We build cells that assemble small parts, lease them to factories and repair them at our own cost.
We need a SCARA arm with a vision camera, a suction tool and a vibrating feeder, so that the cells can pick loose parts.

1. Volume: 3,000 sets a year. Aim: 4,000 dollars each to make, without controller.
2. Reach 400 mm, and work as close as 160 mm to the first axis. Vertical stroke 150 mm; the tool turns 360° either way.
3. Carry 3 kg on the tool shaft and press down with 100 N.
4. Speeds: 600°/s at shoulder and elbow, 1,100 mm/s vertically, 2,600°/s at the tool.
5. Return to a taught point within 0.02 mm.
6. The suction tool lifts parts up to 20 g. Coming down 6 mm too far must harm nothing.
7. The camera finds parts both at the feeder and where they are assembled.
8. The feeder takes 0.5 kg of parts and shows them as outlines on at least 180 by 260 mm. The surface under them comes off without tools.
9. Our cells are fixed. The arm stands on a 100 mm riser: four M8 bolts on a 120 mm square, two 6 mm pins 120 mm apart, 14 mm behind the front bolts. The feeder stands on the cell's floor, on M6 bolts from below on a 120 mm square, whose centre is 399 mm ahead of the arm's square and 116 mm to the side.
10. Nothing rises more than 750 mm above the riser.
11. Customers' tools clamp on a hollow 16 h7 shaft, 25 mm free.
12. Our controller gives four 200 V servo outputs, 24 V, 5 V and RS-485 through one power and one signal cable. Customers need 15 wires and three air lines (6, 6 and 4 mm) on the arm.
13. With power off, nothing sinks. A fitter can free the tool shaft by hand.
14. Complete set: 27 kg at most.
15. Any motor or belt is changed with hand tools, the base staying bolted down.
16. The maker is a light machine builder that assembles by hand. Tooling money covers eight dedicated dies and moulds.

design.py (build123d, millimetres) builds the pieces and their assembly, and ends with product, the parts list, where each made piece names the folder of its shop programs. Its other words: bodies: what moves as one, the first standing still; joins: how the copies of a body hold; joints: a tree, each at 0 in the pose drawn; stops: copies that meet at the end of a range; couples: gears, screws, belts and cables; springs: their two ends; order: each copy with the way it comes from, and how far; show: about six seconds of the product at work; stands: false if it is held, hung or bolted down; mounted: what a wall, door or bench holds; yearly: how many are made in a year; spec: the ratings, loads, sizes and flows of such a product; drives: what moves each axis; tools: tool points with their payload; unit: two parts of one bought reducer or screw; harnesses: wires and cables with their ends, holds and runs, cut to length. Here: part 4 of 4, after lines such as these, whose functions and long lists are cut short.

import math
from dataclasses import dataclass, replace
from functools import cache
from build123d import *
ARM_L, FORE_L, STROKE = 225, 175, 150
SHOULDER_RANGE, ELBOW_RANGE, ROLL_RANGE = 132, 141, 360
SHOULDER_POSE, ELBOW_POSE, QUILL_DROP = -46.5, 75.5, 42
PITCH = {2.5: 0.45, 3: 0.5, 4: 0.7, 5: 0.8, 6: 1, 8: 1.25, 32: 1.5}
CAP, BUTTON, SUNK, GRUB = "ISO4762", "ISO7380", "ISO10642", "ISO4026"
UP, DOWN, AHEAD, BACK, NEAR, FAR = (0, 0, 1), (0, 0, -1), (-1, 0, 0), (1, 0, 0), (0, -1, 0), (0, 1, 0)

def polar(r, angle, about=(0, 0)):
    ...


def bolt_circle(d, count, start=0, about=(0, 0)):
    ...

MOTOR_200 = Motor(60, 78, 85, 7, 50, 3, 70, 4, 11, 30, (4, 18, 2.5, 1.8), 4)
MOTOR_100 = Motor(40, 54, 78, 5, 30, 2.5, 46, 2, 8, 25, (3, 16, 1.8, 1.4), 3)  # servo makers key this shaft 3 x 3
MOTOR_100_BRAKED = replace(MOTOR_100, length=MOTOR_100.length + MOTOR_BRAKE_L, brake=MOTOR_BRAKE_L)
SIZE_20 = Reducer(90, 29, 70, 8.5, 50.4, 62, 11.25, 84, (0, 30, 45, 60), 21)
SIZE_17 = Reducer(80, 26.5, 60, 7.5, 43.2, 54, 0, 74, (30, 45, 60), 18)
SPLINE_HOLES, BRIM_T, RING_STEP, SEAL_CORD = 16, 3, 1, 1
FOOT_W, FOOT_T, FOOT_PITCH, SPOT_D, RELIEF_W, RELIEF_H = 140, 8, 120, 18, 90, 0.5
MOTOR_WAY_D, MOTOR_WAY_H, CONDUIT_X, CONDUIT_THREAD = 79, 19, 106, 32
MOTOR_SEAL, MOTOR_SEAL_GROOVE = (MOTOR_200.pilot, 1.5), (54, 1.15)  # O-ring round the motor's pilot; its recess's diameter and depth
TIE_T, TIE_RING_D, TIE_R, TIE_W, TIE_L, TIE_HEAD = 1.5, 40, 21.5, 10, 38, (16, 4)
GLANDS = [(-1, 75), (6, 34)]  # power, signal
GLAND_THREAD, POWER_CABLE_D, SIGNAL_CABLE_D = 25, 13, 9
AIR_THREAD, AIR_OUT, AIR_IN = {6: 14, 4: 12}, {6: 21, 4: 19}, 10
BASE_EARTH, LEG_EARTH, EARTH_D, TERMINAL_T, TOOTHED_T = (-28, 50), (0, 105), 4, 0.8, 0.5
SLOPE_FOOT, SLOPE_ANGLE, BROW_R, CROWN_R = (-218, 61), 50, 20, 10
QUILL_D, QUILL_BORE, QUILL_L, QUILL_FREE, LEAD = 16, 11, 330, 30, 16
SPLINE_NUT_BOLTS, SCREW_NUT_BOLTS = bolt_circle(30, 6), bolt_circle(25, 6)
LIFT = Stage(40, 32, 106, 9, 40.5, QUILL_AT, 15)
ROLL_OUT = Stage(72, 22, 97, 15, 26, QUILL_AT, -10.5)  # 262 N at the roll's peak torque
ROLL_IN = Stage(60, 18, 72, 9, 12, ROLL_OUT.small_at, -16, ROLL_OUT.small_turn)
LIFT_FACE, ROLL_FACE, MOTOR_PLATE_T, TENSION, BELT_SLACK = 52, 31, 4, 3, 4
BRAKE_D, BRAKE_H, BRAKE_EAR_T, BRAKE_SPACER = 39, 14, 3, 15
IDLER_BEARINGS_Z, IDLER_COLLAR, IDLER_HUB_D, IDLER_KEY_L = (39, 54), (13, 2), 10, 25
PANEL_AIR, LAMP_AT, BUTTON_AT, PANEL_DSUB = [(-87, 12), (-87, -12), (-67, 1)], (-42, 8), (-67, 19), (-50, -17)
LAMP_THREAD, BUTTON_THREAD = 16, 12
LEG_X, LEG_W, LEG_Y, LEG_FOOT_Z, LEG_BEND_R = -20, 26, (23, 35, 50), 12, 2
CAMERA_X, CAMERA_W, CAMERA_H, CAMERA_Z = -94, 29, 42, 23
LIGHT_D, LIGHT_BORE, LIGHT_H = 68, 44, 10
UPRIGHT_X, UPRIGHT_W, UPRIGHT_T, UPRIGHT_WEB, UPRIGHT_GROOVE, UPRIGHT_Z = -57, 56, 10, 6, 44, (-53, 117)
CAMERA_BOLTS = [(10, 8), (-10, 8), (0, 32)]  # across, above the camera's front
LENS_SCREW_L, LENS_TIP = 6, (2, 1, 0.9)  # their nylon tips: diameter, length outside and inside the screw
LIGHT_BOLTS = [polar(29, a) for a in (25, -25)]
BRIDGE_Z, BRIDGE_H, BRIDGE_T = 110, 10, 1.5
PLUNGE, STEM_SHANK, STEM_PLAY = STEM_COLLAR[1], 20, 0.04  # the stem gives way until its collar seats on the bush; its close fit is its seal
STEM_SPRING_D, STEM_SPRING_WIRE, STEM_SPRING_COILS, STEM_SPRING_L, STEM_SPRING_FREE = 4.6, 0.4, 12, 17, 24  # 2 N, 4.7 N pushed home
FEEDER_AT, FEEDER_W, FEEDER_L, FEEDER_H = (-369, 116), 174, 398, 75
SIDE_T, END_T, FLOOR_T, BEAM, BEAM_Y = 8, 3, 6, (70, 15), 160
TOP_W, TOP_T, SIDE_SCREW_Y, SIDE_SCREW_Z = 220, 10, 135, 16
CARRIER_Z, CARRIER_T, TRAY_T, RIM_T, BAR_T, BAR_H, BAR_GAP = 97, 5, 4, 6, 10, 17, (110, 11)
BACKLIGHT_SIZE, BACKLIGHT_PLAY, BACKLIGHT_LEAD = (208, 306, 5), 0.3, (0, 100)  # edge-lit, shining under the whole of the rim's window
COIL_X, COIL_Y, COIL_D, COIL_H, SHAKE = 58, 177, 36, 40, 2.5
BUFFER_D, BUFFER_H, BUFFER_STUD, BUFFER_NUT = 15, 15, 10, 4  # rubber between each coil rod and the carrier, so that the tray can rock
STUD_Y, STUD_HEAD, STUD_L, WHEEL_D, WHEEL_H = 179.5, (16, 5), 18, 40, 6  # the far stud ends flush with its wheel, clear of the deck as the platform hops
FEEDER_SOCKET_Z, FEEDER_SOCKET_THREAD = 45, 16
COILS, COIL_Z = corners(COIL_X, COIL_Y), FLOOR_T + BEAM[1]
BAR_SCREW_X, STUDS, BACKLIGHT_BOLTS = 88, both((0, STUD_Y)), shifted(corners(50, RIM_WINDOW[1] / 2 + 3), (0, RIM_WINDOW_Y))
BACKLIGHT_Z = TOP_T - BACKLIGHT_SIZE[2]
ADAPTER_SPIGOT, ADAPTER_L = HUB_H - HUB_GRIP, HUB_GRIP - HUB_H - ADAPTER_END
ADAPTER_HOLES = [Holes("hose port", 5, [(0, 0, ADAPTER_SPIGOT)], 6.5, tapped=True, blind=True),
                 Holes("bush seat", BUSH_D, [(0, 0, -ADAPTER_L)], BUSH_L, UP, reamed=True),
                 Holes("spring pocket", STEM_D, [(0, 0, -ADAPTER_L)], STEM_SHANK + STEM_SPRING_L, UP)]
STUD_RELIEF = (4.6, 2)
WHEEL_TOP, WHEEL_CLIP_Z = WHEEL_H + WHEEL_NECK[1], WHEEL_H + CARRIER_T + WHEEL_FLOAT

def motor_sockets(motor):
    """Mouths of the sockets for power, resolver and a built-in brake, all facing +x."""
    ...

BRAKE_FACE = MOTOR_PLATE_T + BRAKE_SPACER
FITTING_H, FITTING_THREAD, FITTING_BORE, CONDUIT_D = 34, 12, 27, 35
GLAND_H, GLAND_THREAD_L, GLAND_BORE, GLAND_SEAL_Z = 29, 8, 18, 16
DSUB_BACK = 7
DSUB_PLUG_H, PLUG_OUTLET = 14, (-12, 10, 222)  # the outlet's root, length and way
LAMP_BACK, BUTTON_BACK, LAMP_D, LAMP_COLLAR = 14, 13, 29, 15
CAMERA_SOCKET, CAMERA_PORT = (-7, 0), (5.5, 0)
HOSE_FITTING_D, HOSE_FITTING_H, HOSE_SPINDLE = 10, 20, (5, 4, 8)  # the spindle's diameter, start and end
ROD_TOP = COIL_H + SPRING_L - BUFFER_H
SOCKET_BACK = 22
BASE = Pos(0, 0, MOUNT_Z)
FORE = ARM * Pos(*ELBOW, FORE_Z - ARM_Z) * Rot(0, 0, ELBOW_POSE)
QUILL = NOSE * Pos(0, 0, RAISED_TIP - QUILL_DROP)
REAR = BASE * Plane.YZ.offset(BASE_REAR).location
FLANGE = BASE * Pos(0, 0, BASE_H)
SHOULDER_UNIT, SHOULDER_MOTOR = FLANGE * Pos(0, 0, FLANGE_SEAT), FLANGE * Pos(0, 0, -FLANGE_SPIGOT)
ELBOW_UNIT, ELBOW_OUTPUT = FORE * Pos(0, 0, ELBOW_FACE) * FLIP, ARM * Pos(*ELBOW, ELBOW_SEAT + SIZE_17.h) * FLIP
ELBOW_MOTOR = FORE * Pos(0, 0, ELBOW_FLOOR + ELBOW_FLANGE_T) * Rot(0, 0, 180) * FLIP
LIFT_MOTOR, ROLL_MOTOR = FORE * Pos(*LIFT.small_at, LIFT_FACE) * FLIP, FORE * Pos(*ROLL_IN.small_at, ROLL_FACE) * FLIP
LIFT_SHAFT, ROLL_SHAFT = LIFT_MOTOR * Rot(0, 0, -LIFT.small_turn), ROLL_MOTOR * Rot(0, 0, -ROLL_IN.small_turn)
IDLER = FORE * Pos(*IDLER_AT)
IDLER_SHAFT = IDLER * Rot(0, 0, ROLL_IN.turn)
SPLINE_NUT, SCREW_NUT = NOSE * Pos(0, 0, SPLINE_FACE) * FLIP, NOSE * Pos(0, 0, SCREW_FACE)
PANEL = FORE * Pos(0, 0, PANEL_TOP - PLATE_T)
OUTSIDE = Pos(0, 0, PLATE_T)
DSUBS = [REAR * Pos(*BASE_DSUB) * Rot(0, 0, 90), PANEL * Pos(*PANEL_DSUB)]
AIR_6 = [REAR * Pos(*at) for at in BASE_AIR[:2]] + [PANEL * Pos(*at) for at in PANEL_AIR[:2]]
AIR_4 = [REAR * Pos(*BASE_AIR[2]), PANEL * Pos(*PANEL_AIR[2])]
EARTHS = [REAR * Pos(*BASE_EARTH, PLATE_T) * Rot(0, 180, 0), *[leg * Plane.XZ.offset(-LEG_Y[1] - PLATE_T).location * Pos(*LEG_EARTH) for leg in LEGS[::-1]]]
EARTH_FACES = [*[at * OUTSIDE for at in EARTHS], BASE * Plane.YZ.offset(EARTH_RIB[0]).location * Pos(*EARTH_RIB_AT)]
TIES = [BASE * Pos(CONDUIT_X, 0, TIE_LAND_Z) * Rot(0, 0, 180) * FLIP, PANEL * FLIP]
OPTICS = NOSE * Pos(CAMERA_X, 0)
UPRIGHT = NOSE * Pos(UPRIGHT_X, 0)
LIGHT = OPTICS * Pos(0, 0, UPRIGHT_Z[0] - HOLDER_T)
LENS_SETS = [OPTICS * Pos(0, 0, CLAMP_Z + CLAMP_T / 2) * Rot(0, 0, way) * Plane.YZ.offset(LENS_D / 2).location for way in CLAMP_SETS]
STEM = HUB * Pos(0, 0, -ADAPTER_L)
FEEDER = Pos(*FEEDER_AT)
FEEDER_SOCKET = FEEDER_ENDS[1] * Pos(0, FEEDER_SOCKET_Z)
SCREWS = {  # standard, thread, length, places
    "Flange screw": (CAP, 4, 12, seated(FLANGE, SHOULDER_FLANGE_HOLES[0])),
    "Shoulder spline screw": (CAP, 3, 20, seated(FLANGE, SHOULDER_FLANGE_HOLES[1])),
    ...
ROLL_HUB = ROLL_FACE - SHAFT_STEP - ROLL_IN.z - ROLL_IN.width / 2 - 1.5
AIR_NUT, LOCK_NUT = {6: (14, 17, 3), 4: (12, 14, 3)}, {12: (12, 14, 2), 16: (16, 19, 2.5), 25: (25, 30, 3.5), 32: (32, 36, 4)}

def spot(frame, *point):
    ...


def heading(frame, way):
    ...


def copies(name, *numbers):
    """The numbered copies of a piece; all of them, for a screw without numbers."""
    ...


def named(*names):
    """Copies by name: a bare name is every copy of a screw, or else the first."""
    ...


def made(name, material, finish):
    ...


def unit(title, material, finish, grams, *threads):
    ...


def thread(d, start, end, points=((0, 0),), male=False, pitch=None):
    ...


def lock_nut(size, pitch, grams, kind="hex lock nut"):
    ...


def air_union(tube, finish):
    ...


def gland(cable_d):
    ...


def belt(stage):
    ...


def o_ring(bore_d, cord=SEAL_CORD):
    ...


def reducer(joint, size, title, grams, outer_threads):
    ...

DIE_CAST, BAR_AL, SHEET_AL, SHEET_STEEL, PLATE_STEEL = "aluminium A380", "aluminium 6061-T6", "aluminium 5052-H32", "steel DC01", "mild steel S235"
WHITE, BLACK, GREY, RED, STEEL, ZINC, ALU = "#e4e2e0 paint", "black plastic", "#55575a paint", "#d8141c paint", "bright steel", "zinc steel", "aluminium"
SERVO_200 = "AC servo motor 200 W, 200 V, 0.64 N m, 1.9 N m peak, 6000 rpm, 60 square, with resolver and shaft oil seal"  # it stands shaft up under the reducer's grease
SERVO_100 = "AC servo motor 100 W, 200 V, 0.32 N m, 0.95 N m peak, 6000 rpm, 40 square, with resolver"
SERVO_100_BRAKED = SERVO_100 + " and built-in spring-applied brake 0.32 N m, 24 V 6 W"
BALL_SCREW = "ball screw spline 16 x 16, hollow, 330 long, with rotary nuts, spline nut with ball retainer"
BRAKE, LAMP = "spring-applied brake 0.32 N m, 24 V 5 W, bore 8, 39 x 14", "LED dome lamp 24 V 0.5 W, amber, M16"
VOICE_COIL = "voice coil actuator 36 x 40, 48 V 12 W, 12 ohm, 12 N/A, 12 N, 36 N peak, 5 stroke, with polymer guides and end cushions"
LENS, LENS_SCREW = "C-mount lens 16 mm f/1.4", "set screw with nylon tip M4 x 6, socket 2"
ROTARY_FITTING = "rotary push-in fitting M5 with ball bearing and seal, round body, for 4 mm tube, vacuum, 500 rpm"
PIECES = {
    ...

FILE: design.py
    **made("Nut deck", PLATE_STEEL, ZINC), **made("Lift motor plate", PLATE_STEEL, ZINC), **made("Roll motor plate", PLATE_STEEL, ZINC),
    **made("Lift pulley", BAR_AL, ALU), **made("Roll pulley", BAR_AL, ALU), **made("Idler pulley", BAR_AL, ALU),
    **made("Idler shaft", "steel C45", "blackened steel"), **made("Idler housing", "steel C45", "nickel"), **made("Stop collar", "steel C45", "nickel"),
    **made("Camera yoke", BAR_AL, ALU), **made("Camera upright", "aluminium 6063-T6", ALU),
    **made("Near strut", SHEET_AL, ALU), **made("Far strut", SHEET_AL, ALU), **made("Spacer block", BAR_AL, ALU),
    **made("Camera plate", BAR_AL, ALU), **made("Camera shim", SHEET_AL, ALU), **made("Lens clamp", BAR_AL, ALU),
    **made("Light holder", BAR_AL, RED), **made("Cable bridge", SHEET_AL, ALU),
    **made("Tool hub", BAR_AL, ALU), **made("Tool adapter", BAR_AL, ALU), **made("Suction stem", "alloy steel 42CrMo4", "nickel"),
    **made("Feeder floor", BAR_AL, GREY), **made("Coil beam", PLATE_STEEL, ZINC), **made("Feeder side", BAR_AL, GREY),
    **made("Feeder front", SHEET_AL, GREY), **made("Feeder back", SHEET_AL, GREY), **made("Feeder top", BAR_AL, GREY),
    **made("Tray carrier", BAR_AL, GREY), **made("End bar", BAR_AL, GREY), **made("Tray rim", BAR_AL, GREY),

    **made("Tray", "PC", "#e51c20 translucent plastic"), **made("Feeder spring", "spring steel", "blackened steel"), **made("Stem spring", "spring steel", STEEL),
    **made("Clamp stud", "stainless steel 303", "stainless steel"), **made("Thumb wheel", BAR_AL, ALU), **made("Tie bracket", SHEET_STEEL, ZINC),
    **made("Stem bush", "phosphor bronze", "bronze"), **made("Hose guide", "acetal (POM)", BLACK),

    "Shoulder motor": unit(SERVO_200, "aluminium, iron and copper", "black paint", 760),
    "Shoulder rotor": unit(SERVO_200, "steel", STEEL, 240, thread(4, MOTOR_200.shaft_l, MOTOR_200.shaft_l - 10)),
    "Forearm motor": unit(SERVO_100, "aluminium, iron and copper", "black paint", 380),
    "Forearm rotor": unit(SERVO_100, "steel", STEEL, 120, thread(3, MOTOR_100.shaft_l, MOTOR_100.shaft_l - 10)),
    "Roll motor": unit(SERVO_100_BRAKED, "aluminium, iron and copper", "black paint", 560),
    "Roll rotor": unit(SERVO_100_BRAKED, "steel", STEEL, 140, thread(3, MOTOR_100.shaft_l, MOTOR_100.shaft_l - 10)),
    **reducer("Shoulder", SIZE_20, "strain wave reducer, hat unit 20, 50 to 1, 25 N m, with Oldham hub and crossed roller bearing", (105, 215, 275, 90, 125),
              thread(3, SIZE_20.h - BRIM_T, SIZE_20.spline_h + RING_STEP, SIZE_20.outer_holes)),
    **reducer("Elbow", SIZE_17, "strain wave reducer, hat unit 17, 50 to 1, 16 N m, with Oldham hub and crossed roller bearing", (70, 135, 225, 70, 70), []),
    "Shoulder motor seal": o_ring(*MOTOR_SEAL),
    "Stem pin": {"bought": "ISO2338 2x6"},
    "Tray pin": unit("spring pin ISO 8752 4x8", "spring steel", "blackened steel", 0.5),
    "Quill": unit(BALL_SCREW, "hardened steel", STEEL, 270),
    "Spline nut": unit(BALL_SCREW, "bearing steel", STEEL, 260, thread(3, 0, 7, SPLINE_NUT_BOLTS)),
    "Ball nut": unit(BALL_SCREW, "bearing steel", STEEL, 190, thread(3, 0, 7, SCREW_NUT_BOLTS)),
    "Spline support ring": unit(BALL_SCREW, "bearing steel", STEEL, 165),
    "Ball nut support ring": unit(BALL_SCREW, "bearing steel", STEEL, 195),
    "Brake body": unit(BRAKE, "steel", ZINC, 105), "Brake rotor": unit(BRAKE, "steel", "blackened steel", 15),
    "Lift belt": belt(LIFT), "Roll belt": belt(ROLL_OUT), "Roll motor belt": belt(ROLL_IN),
    "Lift motor pulley": unit("timing pulley GT3 3 mm, 32 teeth, 9 mm belt, bore 8, keyway", "aluminium 6061", ALU, 21),
    "Idler pinion": unit("timing pulley GT3 3 mm, 22 teeth, 15 mm belt, bore 10, keyway", "steel", "blackened steel", 31),
    "Roll motor pulley": unit("timing pulley GT3 3 mm, 18 teeth, 9 mm belt, bore 8, keyway", "steel", "blackened steel", 23,
                              [{"male": False, "d": 3, "pitch": PITCH[3], "from": [0, -8, ROLL_HUB / 2], "to": [0, -4, ROLL_HUB / 2]}]),
    "Shoulder key": unit("parallel key DIN 6885 A 4x4x18", "steel C45", STEEL, 2),
    "Motor key": unit("parallel key DIN 6885 A 3x3x16", "steel C45", STEEL, 1),
    "Idler key": unit("parallel key DIN 6885 B 3x3x25", "steel C45", STEEL, 1.8),
    "Idler bearing inner ring": {"bought": "BEARING 688"}, "Idler bearing outer ring": {"bought": "BEARING 688"},
    "Idler sleeve": unit("bearing spacer sleeve 8.2 x 10 x 10", "steel", STEEL, 2),
    "Deck dowel": unit("hollow dowel 6 h6 x 4.3 x 8", "hardened steel", STEEL, 0.8),
    "Brake spacer": unit("spacer sleeve 3.2 x 6 x 15", "steel", ZINC, 2.5),
    "Circlip": {**unit("internal circlip for bore 16, constant-section snap ring 1.65 x 0.95 without lugs, groove 16.8 x 1.1", "spring steel", "blackened steel", 0.5), "flexible": True},
    "Shoulder end washer": unit("thick washer 4.3 x 15 x 3", "steel C45", ZINC, 3.8),
    "End washer": unit("thick washer 3.2 x 10 x 2", "steel C45", ZINC, 1.1),
    "Idler washer": unit("penny washer 4.3 x 15 x 1.5", "steel", ZINC, 1.9),
    "Slot washer": {"bought": "ISO7089 M4"}, "Jack nut": {"bought": "ISO4032 M3"},
    "Standoff": {"bought": "STANDOFF M3x8"}, "Clinch nut": {"bought": "CLINCH M4"},
    "Earth stud": {"bought": "STUD M4x12"}, "Earth nut": {"bought": "ISO10511 M4"},
    "Toothed washer": unit("serrated lock washer DIN 6798 A 4.3", "spring steel", ZINC, 0.15),
    "Conduit fitting": unit("swivel conduit fitting NW 29, M32 x 1.5", "PA6", BLACK, 45, thread(CONDUIT_THREAD, 0, -FITTING_THREAD, male=True)),
    "Power gland": gland(POWER_CABLE_D), "Signal gland": gland(SIGNAL_CABLE_D),
    "Black air union": air_union(6, BLACK), "White air union": air_union(6, "white plastic"), "Small air union": air_union(4, BLACK),
    "Conduit nut": lock_nut(LOCK_NUT[CONDUIT_THREAD], 1.5, 11),
    "Gland nut": lock_nut(LOCK_NUT[GLAND_THREAD], 1.5, 10, "EMC lock nut with paint-cutting teeth"),
    "Union nut": lock_nut(AIR_NUT[6], 1, 2.5), "Small union nut": lock_nut(AIR_NUT[4], 1, 1.5),
    "Lock nut": lock_nut(LOCK_NUT[LAMP_THREAD], 1, 2.5), "Button nut": lock_nut(LOCK_NUT[BUTTON_THREAD], 0.75, 1),
    "User socket": unit("D-sub 15 panel socket, solder cups, 3 A", "steel and PBT", BLACK, 8),
    "Jack post": unit("D-sub jack post M3", "brass", "nickel", 1, thread(3, 0, -7, male=True)),
    "Camera plug": unit("D-sub 15 plug with low screened side-entry hood", "PBT", BLACK, 14),
    "Lamp base": unit(LAMP, "PC", "grey plastic", 14, thread(LAMP_THREAD, 0, -LAMP_BACK, male=True, pitch=1)),
    "Lamp dome": unit(LAMP, "PC", "#f09a10 plastic", 4),
    "Brake button": unit("panel push button 12 mm, momentary, 24 V 2 A", "PA6", "white plastic", 5, thread(BUTTON_THREAD, 0, -BUTTON_BACK, male=True, pitch=0.75)),
    "Camera": unit("Ethernet machine vision camera 29 x 29 x 42, C-mount, 24 V 3 W", "aluminium", "black paint", 80, thread(25.4, 0, 5, pitch=0.794),
                   [{"male": False, "d": 3, "pitch": PITCH[3], "from": [CAMERA_W / 2, y, z], "to": [CAMERA_W / 2 - 4.5, y, z]} for y, z in CAMERA_BOLTS]),
    "Lens": unit(LENS, "aluminium and glass", "#232323 paint", 150),
    "Lens mount": unit(LENS, "aluminium", ALU, 12, thread(25.4, 0, 4, male=True, pitch=0.794)),
    "Lens set screw": unit(LENS_SCREW, "steel", "blackened steel", 0.3, thread(4, LENS_TIP[1], LENS_SCREW_L, male=True)),
    "Lens screw tip": unit(LENS_SCREW, "PA66", "white plastic", 0.007),
    "Ring light": unit("LED ring light 68 x 44, red, 24 V 3 W", "aluminium", RED, 50, thread(3, 0, -5, LIGHT_BOLTS)),
    "Hose fitting": unit(ROTARY_FITTING, "brass", "nickel", 3.5, thread(5, 0, -5, male=True)), "Hose swivel": unit(ROTARY_FITTING, "brass and PBT", "nickel", 5),
    "Suction cup": unit("flat suction cup 7 mm, silicone, push-on", "silicone", "#f0d8d4 rubber", 0.2),
    "Voice coil magnet": unit(VOICE_COIL, "steel", ZINC, 220, thread(4, 0, 10.5)),
    "Voice coil rod": unit(VOICE_COIL, "aluminium and copper", "copper", 45, thread(4, ROD_TOP, ROD_TOP - BUFFER_STUD - 1.5)),
    "Coil buffer": unit("rubber buffer mount 15 x 15 M4, stud 10 mm and tapped hole", "rubber NR", "black rubber", 8,
                        thread(4, 0, -BUFFER_STUD, male=True), thread(4, BUFFER_H, BUFFER_H - BUFFER_NUT)),
    "Wheel clip": {**unit("external circlip DIN 471 10x1", "spring steel", "blackened steel", 0.4), "flexible": True},
    "Backlight": unit("edge-lit LED backlight, 200 x 294 lit, red, 24 V 12 W", "aluminium and acrylic", "white plastic", 480,
                      thread(3, 0, BACKLIGHT_SIZE[2], BACKLIGHT_BOLTS)),
    "Feeder socket": unit("circular panel socket M16, 12 pins, 60 V 3 A", "brass", "nickel", 18, thread(FEEDER_SOCKET_THREAD, 0, -12, male=True, pitch=1)),
    **{name: {"bought": f"{standard} M{d}x{length}", "finish": "blackened steel" if standard == CAP and d < 8 else ZINC}
       for name, (standard, d, length, _) in SCREWS.items()},
}
PIECES["Earth screw"]["finish"] = ZINC
PIECES["Rim screw"]["bought"] += " with nylon locking patch"
PIECES["Tool adapter"]["threads"] = thread(5, ADAPTER_SPIGOT, ADAPTER_SPIGOT - ADAPTER_HOLES[0].depth)
PIECES["Clamp stud"]["threads"] = thread(6, -STUD_RELIEF[1], -STUD_L, male=True)
PIECES["Thumb wheel"]["threads"] = thread(6, 0, WHEEL_TOP)

FOUR = (1, 2, 3, 4)
BODIES = {
    "base": ["Base-1"],
    "shoulder rotor": named("Shoulder rotor", "Shoulder key", "Shoulder wave generator", "Shoulder end washer", "Shoulder end screw"),
    "inner arm": named("Inner arm", "Shoulder flexspline", "Shoulder bearing outer ring", "Shoulder brim seal", "Shoulder screw", "Arm stop bolt",
                       "Elbow flexspline", "Elbow bearing outer ring", "Elbow brim seal", "Elbow screw"),
    "forearm": named(
        "Forearm frame", "Elbow circular spline", "Elbow bearing inner ring", "Elbow spline seal", "Elbow spline screw", "Elbow flange", "Elbow flange screw",
        *copies("Forearm motor", 1, 2), "Roll motor", "Elbow motor screw", "Lift motor screw", "Roll motor screw", "Lift motor plate", "Roll motor plate",
        *copies("Slot washer", *range(1, 9)), "Slot screw", "Brake body", *copies("Brake spacer", 1, 2), "Brake screw",
        "Lift belt", "Roll belt", "Roll motor belt",  # they run round their pulleys
        "Spline support ring", "Spline ring screw", "Ball nut support ring", "Screw ring screw",
        "Nut deck", *copies("Deck dowel", 1, 2), "Deck screw", "Nut housing", "Housing screw", "Idler housing", *copies("Idler bearing outer ring", 1, 2), "Circlip",
        *copies("Panel leg", 1, 2), "Leg foot screw", "Leg top screw", *copies("Earth stud", 2, 3), *copies("Toothed washer", 2, 3), *copies("Earth nut", 2, 3),
        "User panel", "Conduit fitting-2", "Tie bracket-2", "Conduit nut-2", "Black air union-2",
        "White air union-2", "Small air union-2", *copies("Union nut", 3, 4), "Small union nut-2", "User socket-2", *copies("Jack post", 3, 4),
        *copies("Jack nut", 3, 4), "Lamp base", "Lamp dome", "Lock nut-1", "Brake button", "Button nut", "Cover", "Cover screw", "Panel screw",
        "Camera yoke", "Yoke screw", "Camera upright", "Upright screw", "Near strut", "Far strut", "Near strut screw", "Far strut screw",
        "Spacer block", "Block screw", "Camera plate", "Height screw", "Camera shim", "Camera", "Camera screw", "Lens mount", "Lens", "Lens clamp",
        "Lens clamp screw", *copies("Lens set screw", 1, 2, 3), *copies("Lens screw tip", 1, 2, 3),
        "Light holder", "Holder screw", "Ring light", "Light screw", "Cable bridge", "Bridge screw", "Camera plug"),
    "elbow rotor": named("Forearm rotor-1", "Motor key-1", "Elbow wave generator", "End washer-1", "End screw-1"),
    "lift rotor": named("Forearm rotor-2", "Motor key-2", "Lift motor pulley", "Brake rotor", "End washer-2", "End screw-2"),
    "roll rotor": named("Roll rotor", "Motor key-3", "Roll motor pulley", "Pulley set screw"),
    "idler": named("Idler shaft", "Idler key", "Idler pinion", "Idler pulley", *copies("Idler bearing inner ring", 1, 2), "Idler sleeve",
                   "Idler washer", "Idler screw", "End washer-3", "End screw-3"),
    "ball nut": named("Ball nut", "Lift pulley", "Lift pulley screw"),
    "spline nut": named("Spline nut", "Roll pulley", "Roll pulley screw"),
    "quill": named("Quill", *copies("Stop collar", 1, 2), "Collar screw", "Tool hub", "Hub screw", "Tool adapter", "Stem bush", "Stem spring", "Hose guide",
                   "Hose fitting", "Hose swivel"),  # the swivel has no joint of its own
    "plunger": named("Suction stem", "Stem pin", "Suction cup"),
    "platform": named("Tray carrier", *copies("Voice coil rod", *FOUR), *copies("Coil buffer", *FOUR), "Rod screw", *copies("End bar", 1, 2), "Bar screw", "Tray", "Tray rim", "Rim screw",
                      *copies("Clamp stud", 1, 2), *copies("Thumb wheel", 1, 2), *copies("Wheel clip", 1, 2), "Tray pin"),
}


def joint(name, on, moves, frame, limits=None, kind="hinge"):
    return {"name": name, "type": kind, "on": on, "moves": moves, "at": spot(frame), "axis": UP, **({"range": limits} if limits else {})}


def put(way, travel, *names, frame=BASE):
    return {"put": named(*names), "from": heading(frame, way), "travel": travel}


def drive_in(name, *numbers):
    """Screws that go in side by side, each along its own axis."""
    *_, length, places = SCREWS[name]
    return put(UP, length + 8, *copies(name, *numbers), frame=places[numbers[0] - 1 if numbers else 0])


def group(name, *steps):
    return {"group": name, "steps": list(steps)}


def start(*names):
    return {"put": named(*names)}


def reducer_unit(joint_name):
    return [f"{joint_name} {part}" for part in ("circular spline", "bearing inner ring", "bearing outer ring", "flexspline")]


def earth_point(k):
    return [put(DOWN, 12, f"Earth stud-{k}", frame=EARTHS[k - 1]), *[put(UP, 12, f"{name}-{k}", frame=EARTHS[k - 1]) for name in ("Toothed washer", "Earth nut")]]


def user_ports(k, frame):
    """The air unions and the D-sub of the rear plate (1) or of the panel (2)."""
    pair = (2 * k - 1, 2 * k)
    return [put(UP, 30, f"Black air union-{k}", f"White air union-{k}", f"Small air union-{k}", f"User socket-{k}", frame=frame),
            put(UP, 20, *copies("Jack post", *pair), frame=frame),
            put(DOWN, 20, *copies("Union nut", *pair), f"Small union nut-{k}", *copies("Jack nut", *pair), frame=frame)]


ORDER = [
    start("Base"),
    group("shoulder motor", start("Shoulder motor", "Shoulder rotor"), put(BACK, 10, "Shoulder key"), put(UP, 35, "Shoulder wave generator"),
          put(UP, 10, "Shoulder end washer"), drive_in("Shoulder end screw")),
    group("shoulder drive", start(*reducer_unit("Shoulder")), put(DOWN, 10, "Shoulder spline seal"), put(DOWN, 20, "Shoulder flange"),
          drive_in("Shoulder spline screw"), put(DOWN, 10, "Shoulder motor seal"), put(DOWN, 50, "@shoulder motor"), drive_in("Shoulder motor screw")),
    put(UP, 110, "@shoulder drive"), drive_in("Flange screw"), drive_in("Base stop bolt"), put(UP, 10, "Shoulder brim seal"),
    group("inner arm", start("Inner arm"), drive_in("Arm stop bolt", 1, 2), drive_in("Arm stop bolt", 3), put(UP, 40, "Elbow brim seal"),
          put(UP, 40, *reducer_unit("Elbow")), drive_in("Elbow screw")),
    put(UP, 50, "@inner arm"), drive_in("Shoulder screw"), put(UP, 10, "Elbow spline seal"), put(UP, 30, "Forearm frame"), drive_in("Elbow spline screw"),
    group("elbow drive", start("Forearm motor-1", "Forearm rotor-1"), put(DOWN, 35, "Elbow flange"), drive_in("Elbow motor screw"),
          put(BACK, 6, "Motor key-1", frame=ELBOW_MOTOR), put(DOWN, 30, "Elbow wave generator"), put(DOWN, 10, "End washer-1"), drive_in("End screw", 1)),
    put(UP, 70, "@elbow drive"), drive_in("Elbow flange screw"),
    # the spline nut's retainer keeps its balls in while it is off the quill
    put(UP, 90, "Spline nut", "Spline support ring"), drive_in("Spline ring screw"), put(UP, 50, "Roll pulley"), drive_in("Roll pulley screw"),
    put(DOWN, 40, "Nut housing"), drive_in("Housing screw"),
    group("idler shaft", start("Idler shaft"), put(BACK, 10, "Idler key", frame=IDLER_SHAFT), put(DOWN, 35, "Idler pinion"), put(DOWN, 20, "Idler pulley"),
          put(DOWN, 10, "Idler washer"), drive_in("Idler screw")),
    # the idler stands on its large pulley's face, free to slide toward the quill, while both its belts go on from above
    put(UP, 70, "@idler shaft"), put(UP, 70, "Roll motor belt"), put(UP, 60, "Roll belt"),
    group("roll drive", start("Roll motor", "Roll rotor"), put(DOWN, 35, "Roll motor plate"), drive_in("Roll motor screw"),
          put(BACK, 10, "Motor key-3", frame=ROLL_SHAFT), put(DOWN, 30, "Roll motor pulley"), drive_in("Pulley set screw")),
    {"put": ["@roll drive"], "path": [[BELT_SLACK * v for v in heading(FORE, AHEAD)], [0, 0, 100]]},  # down into the slack belt, then back
    put(UP, 120, *copies("Slot washer", 4, 5, 6)), drive_in("Slot screw", 4, 5, 6),  # finger tight until the belts are pulled up
    group("lift drive", start("Forearm motor-2", "Forearm rotor-2"), put(DOWN, 35, "Lift motor plate"), drive_in("Lift motor screw"),
          put(BACK, 10, "Motor key-2", frame=LIFT_SHAFT), put(DOWN, 30, "Lift motor pulley")),
    # the ball nut never leaves the quill: the whole lift axis is built round the two on the bench, where its belt is fitted and pulled tight in view
    group("lift axis", start("Quill", "Ball nut", "Ball nut support ring"), put(UP, 20, "Stop collar-2"), drive_in("Collar screw", 2),
          put(DOWN, 190, "Nut deck"), drive_in("Screw ring screw"), put(DOWN, 180, "Lift pulley"), drive_in("Lift pulley screw"),
          put(DOWN, 90, "@lift drive"), put(UP, 90, *copies("Slot washer", 1, 2, 3)), drive_in("Slot screw", 1, 2, 3), put(DOWN, 180, "Lift belt"),
          put(DOWN, 20, *copies("Brake spacer", 1, 2)), put(DOWN, 20, "Brake body", "Brake rotor"), drive_in("Brake screw"),
          put(DOWN, 15, "End washer-2"), drive_in("End screw", 2)),
    put(UP, 10, *copies("Deck dowel", 1, 2)), put(UP, 240, "@lift axis"), drive_in("Deck screw"),  # the quill slides straight down the spline nut's ball rows
    put(DOWN, 50, "Stop collar-1"), drive_in("Collar screw", 1),
    group("idler bearings", start("Idler housing"), put(UP, 40, "Idler bearing inner ring-1", "Idler bearing outer ring-1"), put(UP, 40, "Idler sleeve"),
          put(UP, 20, "Idler bearing inner ring-2", "Idler bearing outer ring-2"), put(UP, 10, "Circlip")),
    put(UP, 40, "@idler bearings"), put(UP, 10, "End washer-3"), drive_in("End screw", 3),  # this screw draws the idler up off the floor
    put(UP, 10, *copies("Slot washer", 7, 8)), drive_in("Slot screw", 7, 8),
    group("earthed leg", start("Panel leg-2"), *earth_point(2)[:2]), group("screen leg", start("Panel leg-1"), *earth_point(3)[:2]),
    group("panel", start("User panel"), *user_ports(2, PANEL), put(UP, 30, "Lamp base", "Lamp dome"), put(UP, 30, "Brake button", "Conduit fitting-2"),
          put(DOWN, 25, "Tie bracket-2"), put(DOWN, 35, "Lock nut-1", "Button nut", "Conduit nut-2"),
          put(DOWN, 20, "@screen leg"), put(DOWN, 20, "@earthed leg"), put(DOWN, 170, "Leg top screw"), earth_point(2)[2], earth_point(3)[2]),
    put(UP, 130, "@panel"), drive_in("Leg foot screw"),
    put(UP, 230, "Cover"), drive_in("Cover screw"), drive_in("Panel screw"),  # its window goes over the conduit's loose end
    put(UP, 30, "Conduit fitting-1"), put(DOWN, 15, "Tie bracket-1"), put(DOWN, 35, "Conduit nut-1"),
    group("earth screw", start("Earth screw"), put(AHEAD, 12, "Toothed washer-4")), put(BACK, 30, "@earth screw"),
    group("board", start("Board bracket"), put(FAR, 15, *copies("Standoff", *FOUR)), put(AHEAD, 6, *copies("Clinch nut", 1, 2)),
          put(NEAR, 20, "Resolver board"), drive_in("Board screw")),
    group("rear", start("Connector plate"), *earth_point(1), *user_ports(1, REAR), put(BACK, 20, "Power gland", "Signal gland"), put(AHEAD, 20, *copies("Gland nut", 1, 2)),
          put(AHEAD, 20, "@board"), drive_in("Bracket screw")),
    put(BACK, 110, "@rear"), drive_in("Rear screw"),
    group("camera", start("Camera plate"), put(AHEAD, 10, "Camera shim", frame=FORE), put(AHEAD, 10, "Camera", frame=FORE), drive_in("Camera screw")),
    group("camera bracket", start("Camera upright"), put(BACK, 20, "Camera yoke", frame=FORE), drive_in("Upright screw"),
          put(AHEAD, 20, "Spacer block", "Lens clamp", frame=FORE), drive_in("Block screw"), drive_in("Lens clamp screw"),
          put(AHEAD, 20, "@camera", frame=FORE), drive_in("Height screw"), put(DOWN, 90, "Lens mount", "Lens"),
          *[put(UP, 25, f"Lens set screw-{k}", f"Lens screw tip-{k}", frame=at) for k, at in enumerate(LENS_SETS, 1)],
          put(BACK, 15, "Cable bridge", frame=FORE), drive_in("Bridge screw"),
          put(NEAR, 20, "Near strut", frame=FORE), drive_in("Near strut screw"), put(FAR, 20, "Far strut", frame=FORE), drive_in("Far strut screw")),
    put(AHEAD, 150, "@camera bracket", frame=FORE), drive_in("Yoke screw"),
    group("light", start("Ring light"), put(UP, 10, "Light holder"), drive_in("Light screw")),
    put(DOWN, 20, "@light"), drive_in("Holder screw"), put(UP, 20, "Camera plug"),
    group("stem", start("Stem bush"), put(DOWN, 25, "Suction stem"), put(BACK, 10, "Stem pin", frame=STEM)),
    group("tool", start("Tool adapter"), put(DOWN, 40, "Stem spring"), put(DOWN, 35, "@stem"), put(DOWN, 10, "Suction cup"),
          put(UP, 15, "Hose fitting", "Hose swivel"), put(UP, 40, "Tool hub")),
    put(UP, 15, "Hose guide"), put(DOWN, 25, "@tool"), drive_in("Hub screw"),
    group("feeder top", start("Feeder top"), put(UP, 20, "Backlight"), drive_in("Backlight screw"), drive_in("Corner screw")),
    group("carrier", start("Tray carrier"), put(UP, 10, *copies("End bar", 1, 2)), drive_in("Bar screw"), put(UP, 10, "Tray pin"),
          put(DOWN, 15, *copies("Thumb wheel", 1, 2)), put(UP, 10, *copies("Wheel clip", 1, 2))),
    group("tray", start("Tray rim"), put(DOWN, 10, "Tray"), drive_in("Rim screw")),
    group("feeder", start("Feeder floor"), put(UP, 10, *copies("Coil beam", 1, 2)),
          *[put(UP, 10, f"Voice coil magnet-{k}", f"Voice coil rod-{k}") for k in FOUR], drive_in("Coil screw"), put(UP, 15, *copies("Coil buffer", *FOUR)),
          put(BACK, 20, "Feeder side-1"), drive_in("Side screw", 1, 2), put(AHEAD, 20, "Feeder side-2"), drive_in("Side screw", 3, 4),
          put(NEAR, 20, "Feeder front"), drive_in("End wall screw", *FOUR), put(FAR, 20, "Feeder back"), drive_in("End wall screw", 5, 6, 7, 8),
          put(FAR, 20, "Feeder socket"), put(NEAR, 25, "Lock nut-2"), put(UP, 40, "@feeder top"), drive_in("Top screw"),
          put(UP, 40, *copies("Feeder spring", *FOUR)), put(UP, 20, "@carrier"), drive_in("Rod screw"), put(UP, 30, "@tray"),
          put(UP, 30, *copies("Clamp stud", 1, 2))),
    put(AHEAD, 250, "@feeder"),
]


# ---- Wiring. The controller, 200 to 240 V and 1.1 kVA, stands in its own cabinet. Its two-channel stop and guard
# inputs open the motor contactors and drop the supply of both brakes. It fuses each rail and quenches the brakes' coils.
#   4 servo amplifiers, 340 V bus: shoulder 1.6 A (4.8 peak), the others 0.9 A (2.7 peak): power cable, then the screened motor
#     cable through the conduit and both ties; cores and latched Mini-Fit plugs are rated 600 V, the plugs 9 A
#   earth: a core each to the connector plate, the base casting and the forearm, on toothed washers, and to each motor's frame
#   screens: each metal gland grips its cable's screen and folded-back drain, and its toothed nut bonds it to the earthed plate;
#     from there the screens go on to the forearm and the board; those of the user line end on the D-sub shells
#   5 V, 0.3 A and RS-485: signal cable, 3 to 10 m long, to the resolver board's J5; its J1 to J4 excite and read the resolvers.
#     The 5 V pair is 0.75 mm2, spliced in the base to tails that J5's contacts take
#   24 V: lift brake 0.21 A and roll brake 0.25 A, each on its own output and pair, motors-on lamp 0.02 A, and the release button
#     (an input, which frees both brakes): signal cable
#   user line, 15 x 1 A in screened twisted pairs (1 with 2, and so on): camera 0.13 A with its two data pairs, ring light 0.13 A
#   feeder amplifier, 48 V, outside, by the feeder's socket: 4 voice coils of 12 ohm at 1 A; their 3 A peak takes 36 V, and 3 V
#     more at full speed; its 24 V rail feeds the backlight, 0.5 A
SUPPLY_NETS, SUPPLY_SIZE = ["+5V", "GND"], "0.75 mm2"
LINK_NETS, SCREEN = [*SUPPLY_NETS, "LINK_A", "LINK_B"], "SCREEN"
PHASES = {"U": "red", "V": "white", "W": "black", "PE": "green-yellow"}
POLES = [(1, "+", "red"), (2, "-", "black")]
MOTORS = [("Shoulder motor-1", SHOULDER_MOTOR, MOTOR_200, 1.6), ("Forearm motor-1", ELBOW_MOTOR, MOTOR_100, 0.9),
          ("Forearm motor-2", LIFT_MOTOR, MOTOR_100, 0.9), ("Roll motor-1", ROLL_MOTOR, MOTOR_100_BRAKED, 0.9)]
COLOURS = ["white", "brown", "green", "yellow", "grey", "pink", "blue", "red", "black", "violet", "grey-pink", "red-blue"]  # DIN 47100


def motor_cores(*axes):
    """Net, where it ends, colour, amps."""
    return [("PE" if phase == "PE" else f"{phase}{axis}", f"motor{axis}.{pin}", colour, MOTORS[axis - 1][3] * (phase != "PE"))
            for axis in axes for pin, (phase, colour) in enumerate(PHASES.items(), 1)]


def through(plug, cores):
    """The same cores, as far as an inline plug."""
    return [(net, f"{plug}.{pin}", colour, amps) for pin, (net, _, colour, amps) in enumerate(cores, 1)]


def drain(end):
    return SCREEN, end, "grey", 0


MOTOR_CORES = [*motor_cores(2, 3, 4), drain("arm_screen.1")]
ARM_EARTH_PIN = len(MOTOR_CORES) + 1
POWER_CORES = [*motor_cores(1), *[("PE", end, PHASES["PE"], 0) for end in ("plate_earth.1", "base_earth.1", f"motors.{ARM_EARTH_PIN}")],
               *through("motors", MOTOR_CORES)]
CONTROL_CORES = [(net, end, colour, amps) for colour, (net, end, amps) in zip(COLOURS[len(LINK_NETS):], [
    (end.upper() + pole, f"{end}.{pin}", amps) for end, amps in (("brake", 0.21), ("lamp", 0.02), ("button", 0.01), ("roll_brake", 0.25)) for pin, pole, _ in POLES])]
LINK_CORES = [(net, f"link.{pin}", COLOURS[pin - 1], 0.3 if net in SUPPLY_NETS else 0.02) for pin, net in enumerate(LINK_NETS, 1)]
SUPPLY_CORES, DATA_CORES = LINK_CORES[:len(SUPPLY_NETS)], LINK_CORES[len(SUPPLY_NETS):]
SIGNAL_CORES = [*through("supply", SUPPLY_CORES), *DATA_CORES, *through("controls", CONTROL_CORES), drain(f"link.{len(LINK_NETS) + 1}")]
USER_NETS, SHELL = [f"USER{pin}" for pin in range(1, 16)], "shell"
CAMERA_NETS = ["CAMERA+", "CAMERA-", "TX+", "TX-", "RX+", "RX-"]
BRAKE_LEAD, BRAKE_PLUG, LIGHT_LEAD, ARCH_Z, CONDUIT_L = -20, (-28, 26, 68), 42, 595, 790
CABLE_TAIL, GLAND_GRIP, JACKET_IN, DRAIN_L, CONDUIT_GRIP, TIED_AT = 35, 25, 12, 30, 17, (TIE_R - 10, 0, TIE_L - 8)
BASE_PLUGS = {"motors": ("Mini-Fit 2x7", (76, -4, 54)), "controls": ("Micro-Fit 2x4", (108, 18, 82))}  # they part the arm from the controller cables
COVER_SLOPE = FORE * Pos(SLOPE_FOOT[0], 0, SLOPE_FOOT[1]) * Rot(0, -SLOPE_ANGLE, 0)
SERVICE_LOOP = 180  # of each resolver lead, from the board to the tie in the base
MOTORS_STRIP = (TIED_AT[0], 0, TIED_AT[2] + 15)
SUPPLY_SPLICE = (93, *GLANDS[1])


def resolver_nets(axis):
    return [f"EXC{axis}", "VREF", f"SIN{axis}", "VREF", f"COS{axis}", "VREF"]


def end_at(on, by, frame, at, out, row=None, **more):
    return {"on": on, "by": by, "at": spot(frame, *at), "out": heading(frame, out), **({"row": heading(frame, row)} if row else {}), **more}


def hold(frame, at, along, **how):
    return {**how, "at": spot(frame, *at), "along": heading(frame, along)}


def run(first, length, last, frame=BASE, *points):
    return [first, length, *[spot(frame, *p) for p in points], last]


def jacketed(kind, d, first, last, cores):
    return {"kind": kind, "d": d, "from": first, "to": last,
            "cores": [[net, str(k), str(k), f"{colour} {SUPPLY_SIZE}" if net in SUPPLY_NETS else colour, amps] for k, (net, _, colour, amps) in enumerate(cores, 1)]}


def tails(first, wire, cores, heavy=()):
    return [[net, f"{first}.{k}", end, f"{SUPPLY_SIZE if net in heavy else wire} {colour}", amps] for k, (net, end, colour, amps) in enumerate(cores, 1)]


def controller_cable(name, kind, d, wire, at, cores):
    """From outside through its gland, which earths its screen, to where the jacket ends, and from there core by core."""
    frame, gland_copy = REAR * Pos(*at), f"{name.title()} gland-1"
    return {"ends": {f"{name}_out": {"by": "open", "at": spot(frame, 0, 0, GLAND_GRIP + CABLE_TAIL), "out": heading(frame, DOWN)},
                     name: hold(frame, (0, 0, -JACKET_IN), DOWN, by="strip"),
                     f"{name}_screen": end_at(gland_copy, "spring", frame * OUTSIDE, (-GLAND_BORE / 2, 0, -GLAND_THREAD_L), DOWN)},
            "holds": {f"{name}_gland": hold(frame, (0, 0, GLAND_GRIP), DOWN, by=gland_copy)},
            "runs": [[f"{name}_out", CABLE_TAIL, f"{name}_gland", GLAND_GRIP + JACKET_IN, name], run(name, DRAIN_L, f"{name}_screen")],
            "wires": [*tails(name, wire, cores, SUPPLY_NETS), [SCREEN, f"{name}.{len(cores)}", f"{name}_screen.1", f"{wire} grey", 0]],
            "cables": [jacketed(kind, d, f"{name}_out", name, cores)]}


def cable(kind, d, first, last, nets, amps, from_pin=1, to_pin=1, screen=()):
    cores = [[net, str(from_pin + k), str(to_pin + k), COLOURS[k], amps] for k, net in enumerate(nets)]
    return {"kind": kind, "d": d, "from": first, "to": last, "cores": cores + [[SCREEN, *screen, "grey", 0]] * bool(screen)}


def earth_ring(on, k, out):
    return end_at(on, "ring M4", EARTH_FACES[k - 1], (0, 0, TOOTHED_T), out, UP)


def base_plug(name, out, other):
    kind, at = BASE_PLUGS[name]
    return {name: {"by": kind, "at": spot(BASE, *at), "out": out, "row": FAR, "mates": f"{other}.{name}", "after": "Conduit nut-1", "fitted_in_place": True}}


def motor_end(axis, socket):
    copy, frame, motor, _ = MOTORS[axis - 1]
    early = {"after": "Slot screw-8"} if frame is ELBOW_MOTOR else {}  # plugged from above, before the panel is set over the motors
    return end_at(copy, ("Mini-Fit 2x2", "JST PA 7", "JST PA 2")[socket], frame, motor_sockets(motor)[socket], BACK, FAR, keyed="numbered sleeve", **early)


def resolver_lead(axis, *runs):
    return {"ends": {f"resolver{axis}": motor_end(axis, 1), f"input{axis}": {"board": "Resolver board-1", "ref": f"J{axis}", "keyed": "numbered sleeve"}},
            "runs": list(runs),
            "cables": [cable("6x0.08 screened twisted-pair robot cable", 3.8, f"input{axis}", f"resolver{axis}", resolver_nets(axis), 0.01, screen=("7", "7"))]}


def air_line(name, union, tube, places, in_base, in_arm):
    return {"ends": {f"{name}{k}": end_at(f"{union}-{k}", "fitting", at * OUTSIDE, (0, 0, -AIR_IN), DOWN) for k, at in enumerate(places, 1)},
            "runs": [run("foot", in_base[0], f"{name}1", BASE, *in_base[1:]), run("head", in_arm[0], f"{name}2", FORE, *in_arm[1:])],
            "cables": [{"kind": "PU hose", "d": tube, "from": f"{name}1", "to": f"{name}2"}]}


def brake_plug(out, mate):
    return {"by": "JST SM 2", "at": spot(FORE, *BRAKE_PLUG), "out": out, "row": heading(FORE, BACK), "body": "forearm", "mates": mate}


def harness(name, after, *parts):
    return {"name": name, "after": after,
            **{key: {k: v for part in parts for k, v in part.get(key, {}).items()} for key in ("ends", "holds")},
            **{key: [item for part in parts for item in part.get(key, [])] for key in ("runs", "wires", "cables")}}


def arch():
    """The conduit: straight up from the base, then half a circle down onto the elbow's axis"""
    foot, head = Vector(CONDUIT_X, 0), Vector(polar(-ARM_L, SHOULDER_POSE))
    r = (head - foot).length / 2
    return [tuple(foot + (head - foot) * (1 - x / r) / 2 + Vector(0, 0, ARCH_Z - r + z)) for x, z in (polar(r, angle) for angle in range(0, 181, 30))]


HARNESSES = [
    harness("Power", "Conduit nut-1",
            controller_cable("power", "19x0.5 screened cable 600 V", POWER_CABLE_D, "0.5 mm2 PTFE 600 V", GLANDS[0], POWER_CORES),
            {"ends": {"motor1": motor_end(1, 0), **base_plug("motors", DOWN, "Arm"),
                      "plate_earth": earth_ring("Earth stud-1", 1, FAR), "base_earth": earth_ring("Earth screw-1", 4, (1, 1, 0))},
             # every lead between connector plate and base has the slack to let the plate come out 100, with its board clear of the casting
             "runs": [run("power", 120, "motors", BASE, (102, -4, 58), (98, -4, 30), (86, -4, 22)),
                      {"via": run("power", 215, "motor1", BASE, (100, 14, 54), (70, 18, 26), (36, 8, 36), (56, -6, 68)), "cover": "braid"},
                      run("power", 60, "plate_earth", BASE, (112, -12, 76), (128, -28, 74)), run("power", 145, "base_earth", BASE, (94, -22, 62), (80, -32, 42), (104, -22, 52))]}),
    harness("Signal", "Conduit nut-1",
            controller_cable("signal", "10x0.14 + 2x0.75 screened twisted-pair cable", SIGNAL_CABLE_D, "AWG26 flex", GLANDS[1], SIGNAL_CORES),
            {"ends": {"link": {"board": "Resolver board-1", "ref": "J5", "fitted_in_place": True}, **base_plug("controls", DOWN, "Arm"),
                      "supply": hold(BASE, SUPPLY_SPLICE, AHEAD, by="splice")},
             "runs": [run("signal", 31, "supply"), run("supply", 47, "link"), run("signal", 120, "controls", BASE, (104, 12, 20), (90, 18, 30))],
             "wires": tails("supply", "AWG24 flex", SUPPLY_CORES)}),
    harness("Arm", "Leg foot screw-1",
            {"ends": {**{f"motor{axis}": motor_end(axis, 0) for axis in FOUR[1:]},
                      **{f"user{k}": end_at(f"User socket-{k}", "solder", at * OUTSIDE, (0, 0, -DSUB_BACK), DOWN, BACK, pitch=1.37) for k, at in enumerate(DSUBS, 1)},
                      **base_plug("motors", UP, "Power"), **base_plug("controls", UP, "Signal"), "phases": hold(TIES[1], MOTORS_STRIP, UP, by="strip", body="forearm"),
                      "arm_earth": earth_ring("Earth stud-2", 2, AHEAD), "arm_screen": earth_ring("Earth stud-3", 3, BACK),
                      "brake": brake_plug(UP, "Brake.plug"), "roll_brake": motor_end(4, 2),
                      "lamp": end_at("Lamp base-1", "solder", PANEL * OUTSIDE, (*LAMP_AT, -LAMP_BACK), DOWN, FAR, pitch=6),
                      "button": end_at("Brake button-1", "solder", PANEL * OUTSIDE, (*BUTTON_AT, -BUTTON_BACK), DOWN, FAR, pitch=5)},
             "holds": {"foot": hold(FLANGE, (CONDUIT_X, 0, CONDUIT_GRIP), UP, by="Conduit fitting-1", after="Conduit fitting-1"),
                       "head": hold(PANEL * OUTSIDE, (0, 0, CONDUIT_GRIP), DOWN, by="Conduit fitting-2"),  # both grip the conduit alone, and swivel
                       "base_tie": hold(TIES[0], TIED_AT, UP, tie="Tie bracket-1", after="Conduit nut-1"),
                       "arm_tie": hold(TIES[1], TIED_AT, UP, tie="Tie bracket-2"),
                       "leg": hold(FORE, (BRAKE_PLUG[0], LEG_Y[1] - 1.2, 104), DOWN, tie="Panel leg-1")},

             "runs": [{"via": run("foot", CONDUIT_L, "head", BASE, *arch()), "cover": "conduit 26"},
                      {"via": run("foot", 53.6, "base_tie"), "cover": "braid"}, {"via": run("head", 51.8, "arm_tie"), "cover": "braid"},
                      run("base_tie", 67, "motors"), run("base_tie", 52, "controls"),
                      run("base_tie", 305, "user1", BASE, (92, 2, 92), (66, 10, 64), (38, 20, 92), (66, 24, 122)),
                      run("arm_tie", 15, "phases"), run("phases", 98, "motor2", FORE, (-20, -10, 96), (-40, -8, 78)), run("phases", 76, "motor3"), run("phases", 70, "motor4"),
                      run("phases", 54, "arm_screen"), run("arm_tie", 56, "arm_earth"), run("arm_tie", 80, "leg", FORE, (-22, 24, 128)), run("leg", 27, "brake"),
                      run("arm_tie", 94, "lamp", FORE, (-8, 10, 122)), run("arm_tie", 120, "button", FORE, (-6, 18, 124), (-55, 22, 141)),
                      run("arm_tie", 134, "user2", FORE, (-12, 6, 105), (-35, 2, 124)), run("arm_tie", 80, "roll_brake")],
             "wires": [*tails("phases", "0.25 mm2 PTFE 600 V", MOTOR_CORES), ["PE", f"motors.{ARM_EARTH_PIN}", "arm_earth.1", "0.75 mm2 flex green-yellow"],
                       *tails("controls", "AWG26 flex", CONTROL_CORES)],
             "cables": [jacketed("12x0.25 screened robot cable 600 V", 7.9, "motors", "phases", MOTOR_CORES),
                        *[cable("8x0.14 screened twisted-pair robot cable", 5.4, "user1", "user2", USER_NETS[k:k + 8], 1, k + 1, k + 1, (SHELL, SHELL)) for k in (0, 8)]]},
            resolver_lead(2, run("input2", SERVICE_LOOP, "base_tie", BASE, (92, 4, 76), (70, -12, 58), (52, -30, 74), (74, -26, 98)), run("arm_tie", 124, "resolver2", FORE, (2, 1, 116), (-28, 1, 113), (-47, 1, 97))),
            resolver_lead(3, run("input3", SERVICE_LOOP, "base_tie", BASE, (70, -2, 80), (48, -18, 66), (44, -36, 88), (70, -20, 102)), run("arm_tie", 95, "resolver3", FORE, (-6, 14, 113))),
            resolver_lead(4, run("input4", SERVICE_LOOP, "base_tie", BASE, (56, 0, 76), (52, -22, 56), (70, -36, 72), (86, -18, 100)), run("arm_tie", 76, "resolver4", FORE, (-4, -11, 116), (-20, -20, 123))),
            air_line("black_air", "Black air union", 6, AIR_6[::2], (238, (104, -6, 110), (82, -14, 86), (58, -22, 108), (82, -30, 133)), (136, (-30, 4, 134), (-62, 10, 134))),
            air_line("white_air", "White air union", 6, AIR_6[1::2], (250, (106, -8, 130), (104, -16, 92), (84, -24, 68), (62, -32, 88), (84, -34, 110)), (136, (-30, -2, 138), (-58, -8, 137))),
            air_line("small_air", "Small air union", 4, AIR_4, (205, (104, -6, 116), (86, -12, 98), (64, -14, 116), (86, -14, 133)), (125, (-34, -2, 132)))),
    harness("Shoulder resolver", "Conduit nut-1", resolver_lead(1, run("input1", 215, "resolver1", BASE, (106, -16, 60), (88, -22, 28), (58, -18, 32), (60, -6, 64)))),
    harness("Brake", "@lift axis", {
        "ends": {"coil": end_at("Brake body-1", "lead", LIFT_MOTOR * Rot(0, 0, -BRAKE_LEAD), (BRAKE_D / 2, 0, BRAKE_FACE + 9), BACK, FAR),
                 "plug": brake_plug(DOWN, "Arm.brake")},
        "runs": [run("coil", 55, "plug")],
        "wires": [["BRAKE" + pole, f"plug.{pin}", f"coil.{pin}", f"AWG24 {colour}", 0.21] for pin, pole, colour in POLES]}),
    harness("Camera", "Camera plug-1", {
        "ends": {"plug": end_at("User socket-2", "D-sub 15", DSUBS[1] * OUTSIDE, (*polar(PLUG_OUTLET[1], PLUG_OUTLET[2], (PLUG_OUTLET[0], 0)), 10),
                                (*polar(1, PLUG_OUTLET[2]), 0), drawn="Camera plug-1", fitted_in_place=True),
                 "camera": end_at("Camera-1", "M8 6", OPTICS, (*CAMERA_SOCKET, CAMERA_Z + CAMERA_H), UP),
                 "light": end_at("Ring light-1", "lead", LIGHT * Rot(0, 0, LIGHT_LEAD), (LIGHT_D / 2, 0, -LIGHT_H / 2), BACK)},
        "holds": {"bridge": hold(UPRIGHT, (UPRIGHT_T + BRIDGE_T + 3.4, 0, BRIDGE_Z), NEAR, tie="Cable bridge-1"),
                  **{name: hold(UPRIGHT, (UPRIGHT_WEB / 2, UPRIGHT_W / 2 + 1.6, z), UP, by="tape", on="Camera upright-1") for name, z in (("low", -18), ("high", 50))},
                  "slope": hold(COVER_SLOPE, (112, -28, 3.8), BACK, by="tape", on="Cover-1")},
        "runs": [run("camera", 150, "bridge", UPRIGHT, (-34, 12, 132), (-4, 38, 134), (16, 30, 118)), run("light", 60, "low"),
                 run("low", 69, "high"), run("high", 82, "bridge", UPRIGHT, (14, 22, 82)),
                 {"via": run("bridge", 105, "slope", UPRIGHT, (24, -28, 110), (55, -36, 116)), "cover": "grey braid"},
                 {"via": run("slope", 100, "plug", FORE, (-124, -34, 172), (-100, -40, 181)), "cover": "grey braid"}],
        "cables": [cable("6x0.08 screened twisted-pair cable", 4.3, "plug", "camera", CAMERA_NETS, 0.13),  # its screen is clamped in both plugs' shells
                   cable("2x0.14 cable", 3, "plug", "light", ["LIGHT+", "LIGHT-"], 0.13, len(CAMERA_NETS) + 1)]}),
    harness("Vacuum", "Hose guide-1", {
        "ends": {"panel": end_at("Small air union-2", "fitting", AIR_4[1] * OUTSIDE, (0, 0, AIR_OUT[4]), UP),
                 "tool": end_at("Hose swivel-1", "fitting", QUILL, (0, 0, HOSE_FITTING_H), UP)},
        "runs": [run("panel", 720, "tool", QUILL, (108, 0, QUILL_L + 85), (54, 0, QUILL_L + 140), (0, 0, QUILL_L + 85), (0, 0, QUILL_L), (0, 0, QUILL_L / 2))],
        "cables": [{"kind": "white PU hose", "d": 4, "from": "panel", "to": "tool"}]}),
    harness("Feeder", "Lock nut-2", {
        "ends": {"socket": end_at("Feeder socket-1", "solder", FEEDER_SOCKET, (0, 0, END_T - SOCKET_BACK), DOWN, fitted_in_place=True,
                                  pins={str(k): spot(FEEDER_SOCKET, *at, END_T - SOCKET_BACK) for k, at in enumerate(bolt_circle(9, 10), 1)}),
                 **{f"coil{k}": end_at(f"Voice coil magnet-{k}", "lead", FEEDER * Pos(x, y, COIL_Z + 8) * Rot(0, 0, 180 * (x > 0)), (COIL_D / 2, 0, 0), BACK, FAR)
                    for k, (x, y) in zip(FOUR, COILS)},
                 "backlight": end_at("Backlight-1", "lead", FEEDER, (*BACKLIGHT_LEAD, FEEDER_H + BACKLIGHT_Z), DOWN, BACK)},
        "holds": {name: hold(FEEDER, (0, y, COIL_Z + 1.8), NEAR, by="tape", on=f"Coil beam-{k}") for name, y, k in (("rear", SIDE_SCREW_Y, 1), ("front", -SIDE_SCREW_Y, 2))},
        "runs": [run("socket", 49, "rear"), {"via": run("rear", 273, "front"), "cover": "sleeve"}, run("socket", 135, "backlight"),
                 *[run(*(("socket", 55) if y > 0 else ("front", 70)), f"coil{k}") for k, (_, y) in zip(FOUR, COILS)]],
        "wires": [[end.upper() + pole, f"socket.{2 * k + pin}", f"{end}.{pin}", f"AWG24 {colour}", amps]
                  for k, (end, amps) in enumerate([*((f"coil{n}", 1) for n in FOUR), ("backlight", 0.5)]) for pin, pole, colour in POLES]})]


product = {
    "name": "SCARA robot, 400 reach, with camera, suction tool and vibrating feeder",
    "yearly": 3000,
    "pieces": PIECES,
    "bodies": BODIES,
    "joins": [
        *[[c, "Board bracket-1", "press"] for c in copies("Standoff", *FOUR) + copies("Clinch nut", 1, 2)],
        *[[c, "Quill-1", "clamp"] for c in (*copies("Stop collar", 1, 2), "Tool hub-1")], ["Tool hub-1", "Tool adapter-1", "clamp"],
        *[[c, "Idler housing-1", "press"] for c in copies("Idler bearing outer ring", 1, 2)],
        ["Earth stud-1", "Connector plate-1", "press"], ["Earth stud-2", "Panel leg-2", "press"], ["Earth stud-3", "Panel leg-1", "press"],
        ["Stem bush-1", "Tool adapter-1", "press"], ["Stem pin-1", "Suction stem-1", "press"], ["Hose guide-1", "Quill-1", "press"],
        ["Tray pin-1", "Tray carrier-1", "press"],
        ["Suction cup-1", "Suction stem-1", "press"], ["Camera plug-1", "User socket-2", "press"]],  # the plug's own two screws lock it to the jack posts
    "joints": [  # each axis has its whole range; the controller keeps the tool out of the tray, and nose and camera off base and conduit
        joint("shoulder", "base", "inner arm", SHOULDER_UNIT, [-SHOULDER_RANGE - SHOULDER_POSE, SHOULDER_RANGE - SHOULDER_POSE]),
        joint("elbow", "inner arm", "forearm", ELBOW_UNIT, [-ELBOW_RANGE - ELBOW_POSE, ELBOW_RANGE - ELBOW_POSE]),
        joint("roll", "forearm", "spline nut", SPLINE_NUT, [-ROLL_RANGE, ROLL_RANGE]),
        joint("lift", "spline nut", "quill", SPLINE_NUT, [QUILL_DROP - STROKE, QUILL_DROP], "slide"),
        joint("plunge", "quill", "plunger", STEM, [0, PLUNGE], "slide"),
        joint("shoulder rotor", "base", "shoulder rotor", SHOULDER_MOTOR),
        joint("elbow rotor", "forearm", "elbow rotor", ELBOW_MOTOR),
        joint("ball nut", "forearm", "ball nut", SCREW_NUT),
        joint("lift rotor", "forearm", "lift rotor", LIFT_MOTOR),
        joint("idler", "forearm", "idler", IDLER * Pos(0, 0, IDLER_BEARINGS_Z[0])),
        joint("roll rotor", "forearm", "roll rotor", ROLL_MOTOR),
        joint("shake", "base", "platform", FEEDER * Pos(*COILS[0], COIL_Z + COIL_H), [-SHAKE, SHAKE], "slide")],  # worked against each other, the coils rock it on the buffers
    "stops": [{"joint": "plunge", "at": at, "between": [copy, "Stem bush-1"]} for at, copy in ((0, "Stem pin-1"), (PLUNGE, "Suction stem-1"))],
    "couples": [
        {"follows": "shoulder rotor", "drive": "shoulder", "ratio": -50, "between": ["Shoulder wave generator-1", "Shoulder flexspline-1"], "unit": True},
        {"follows": "elbow rotor", "drive": "elbow", "ratio": 50, "between": ["Elbow wave generator-1", "Elbow flexspline-1"], "unit": True},
        {"follows": "ball nut", "drive": "lift", "ratio": -360 / LEAD, "between": ["Ball nut-1", "Quill-1"], "unit": True},  # it turns with the roll too
        {"follows": "lift rotor", "drive": "ball nut", "ratio": LIFT.large / LIFT.small, "between": ["Lift motor pulley-1", "Lift pulley-1"], "belt": "Lift belt-1"},
        {"follows": "idler", "drive": "roll", "ratio": ROLL_OUT.large / ROLL_OUT.small, "between": ["Idler pinion-1", "Roll pulley-1"], "belt": "Roll belt-1"},
        {"follows": "roll rotor", "drive": "idler", "ratio": ROLL_IN.large / ROLL_IN.small, "between": ["Roll motor pulley-1", "Idler pulley-1"], "belt": "Roll motor belt-1"}],
    "drives": [
        {"joint": "shoulder", "by": ["Shoulder motor-1", "Shoulder rotor-1"], "rated": 24, "peak": 56, "speed": 600},
        {"joint": "elbow", "by": ["Forearm motor-1", "Forearm rotor-1"], "rated": 12, "peak": 34, "speed": 600},
        {"joint": "lift", "by": ["Forearm motor-2", "Forearm rotor-2"], "rated": 130, "peak": 390, "speed": 1100, "brake": True, "with": "roll"},
        {"joint": "roll", "by": ["Roll motor-1", "Roll rotor-1"], "rated": 3, "peak": 9, "speed": 2600, "brake": True},
        {"joint": "shake", "by": ["Voice coil magnet-1", "Voice coil rod-1"], "rated": 48, "peak": 144, "speed": 250}],  # the four coils together
    "tools": [{"on": "Quill-1", "at": spot(QUILL), "payload_kg": 3}],  # the robot's rating; the 7 mm cup holds 2 N, for parts to 20 g
    "springs": [{"copy": f"Feeder spring-{k}", "from": ["base", spot(FEEDER, *at, COIL_Z + COIL_H)], "to": ["platform", spot(FEEDER, *at, CARRIER_Z)]}
                for k, at in zip(FOUR, COILS)]
    + [{"copy": "Stem spring-1", "from": ["quill", spot(STEM, 0, 0, STEM_SHANK + STEM_SPRING_L)], "to": ["plunger", spot(STEM, 0, 0, STEM_SHANK)]}],
    "harnesses": HARNESSES,
    "order": ORDER,
    "show": [
        {"move": {"lift": 40, "elbow": -25, "shake": SHAKE}, "seconds": 0.8},
        {"move": {"shake": -SHAKE}, "seconds": 0.15}, {"move": {"shake": 0}, "seconds": 0.15},
        {"move": {"shoulder": 10, "elbow": -30, "roll": 90}, "seconds": 0.6},
        {"move": {"lift": -18}, "seconds": 0.4}, {"move": {"lift": 40}, "seconds": 0.4},
        {"move": {"shoulder": 140, "elbow": -125, "roll": -270}, "seconds": 1.4},
        {"move": {"lift": -100}, "seconds": 0.5}, {"move": {"lift": 40}, "seconds": 0.5},
        {"move": {"shoulder": 0, "elbow": 0, "roll": 0}, "seconds": 1.3}, {"move": {"lift": 0}, "seconds": 0.3}],
    "stands": False,
    "mounted": ["Base-1", "Feeder floor-1"],
    "spec": {"grams": 14000 + 1100 + 9300,
             "mates": [[c, f"holes {FOOT_PITCH}"] for c in ("Base-1", "Feeder floor-1")],
             "loads": [{"on": "Tool adapter-1", "newtons": 100, "way": UP}]},  # the rated insertion force
}
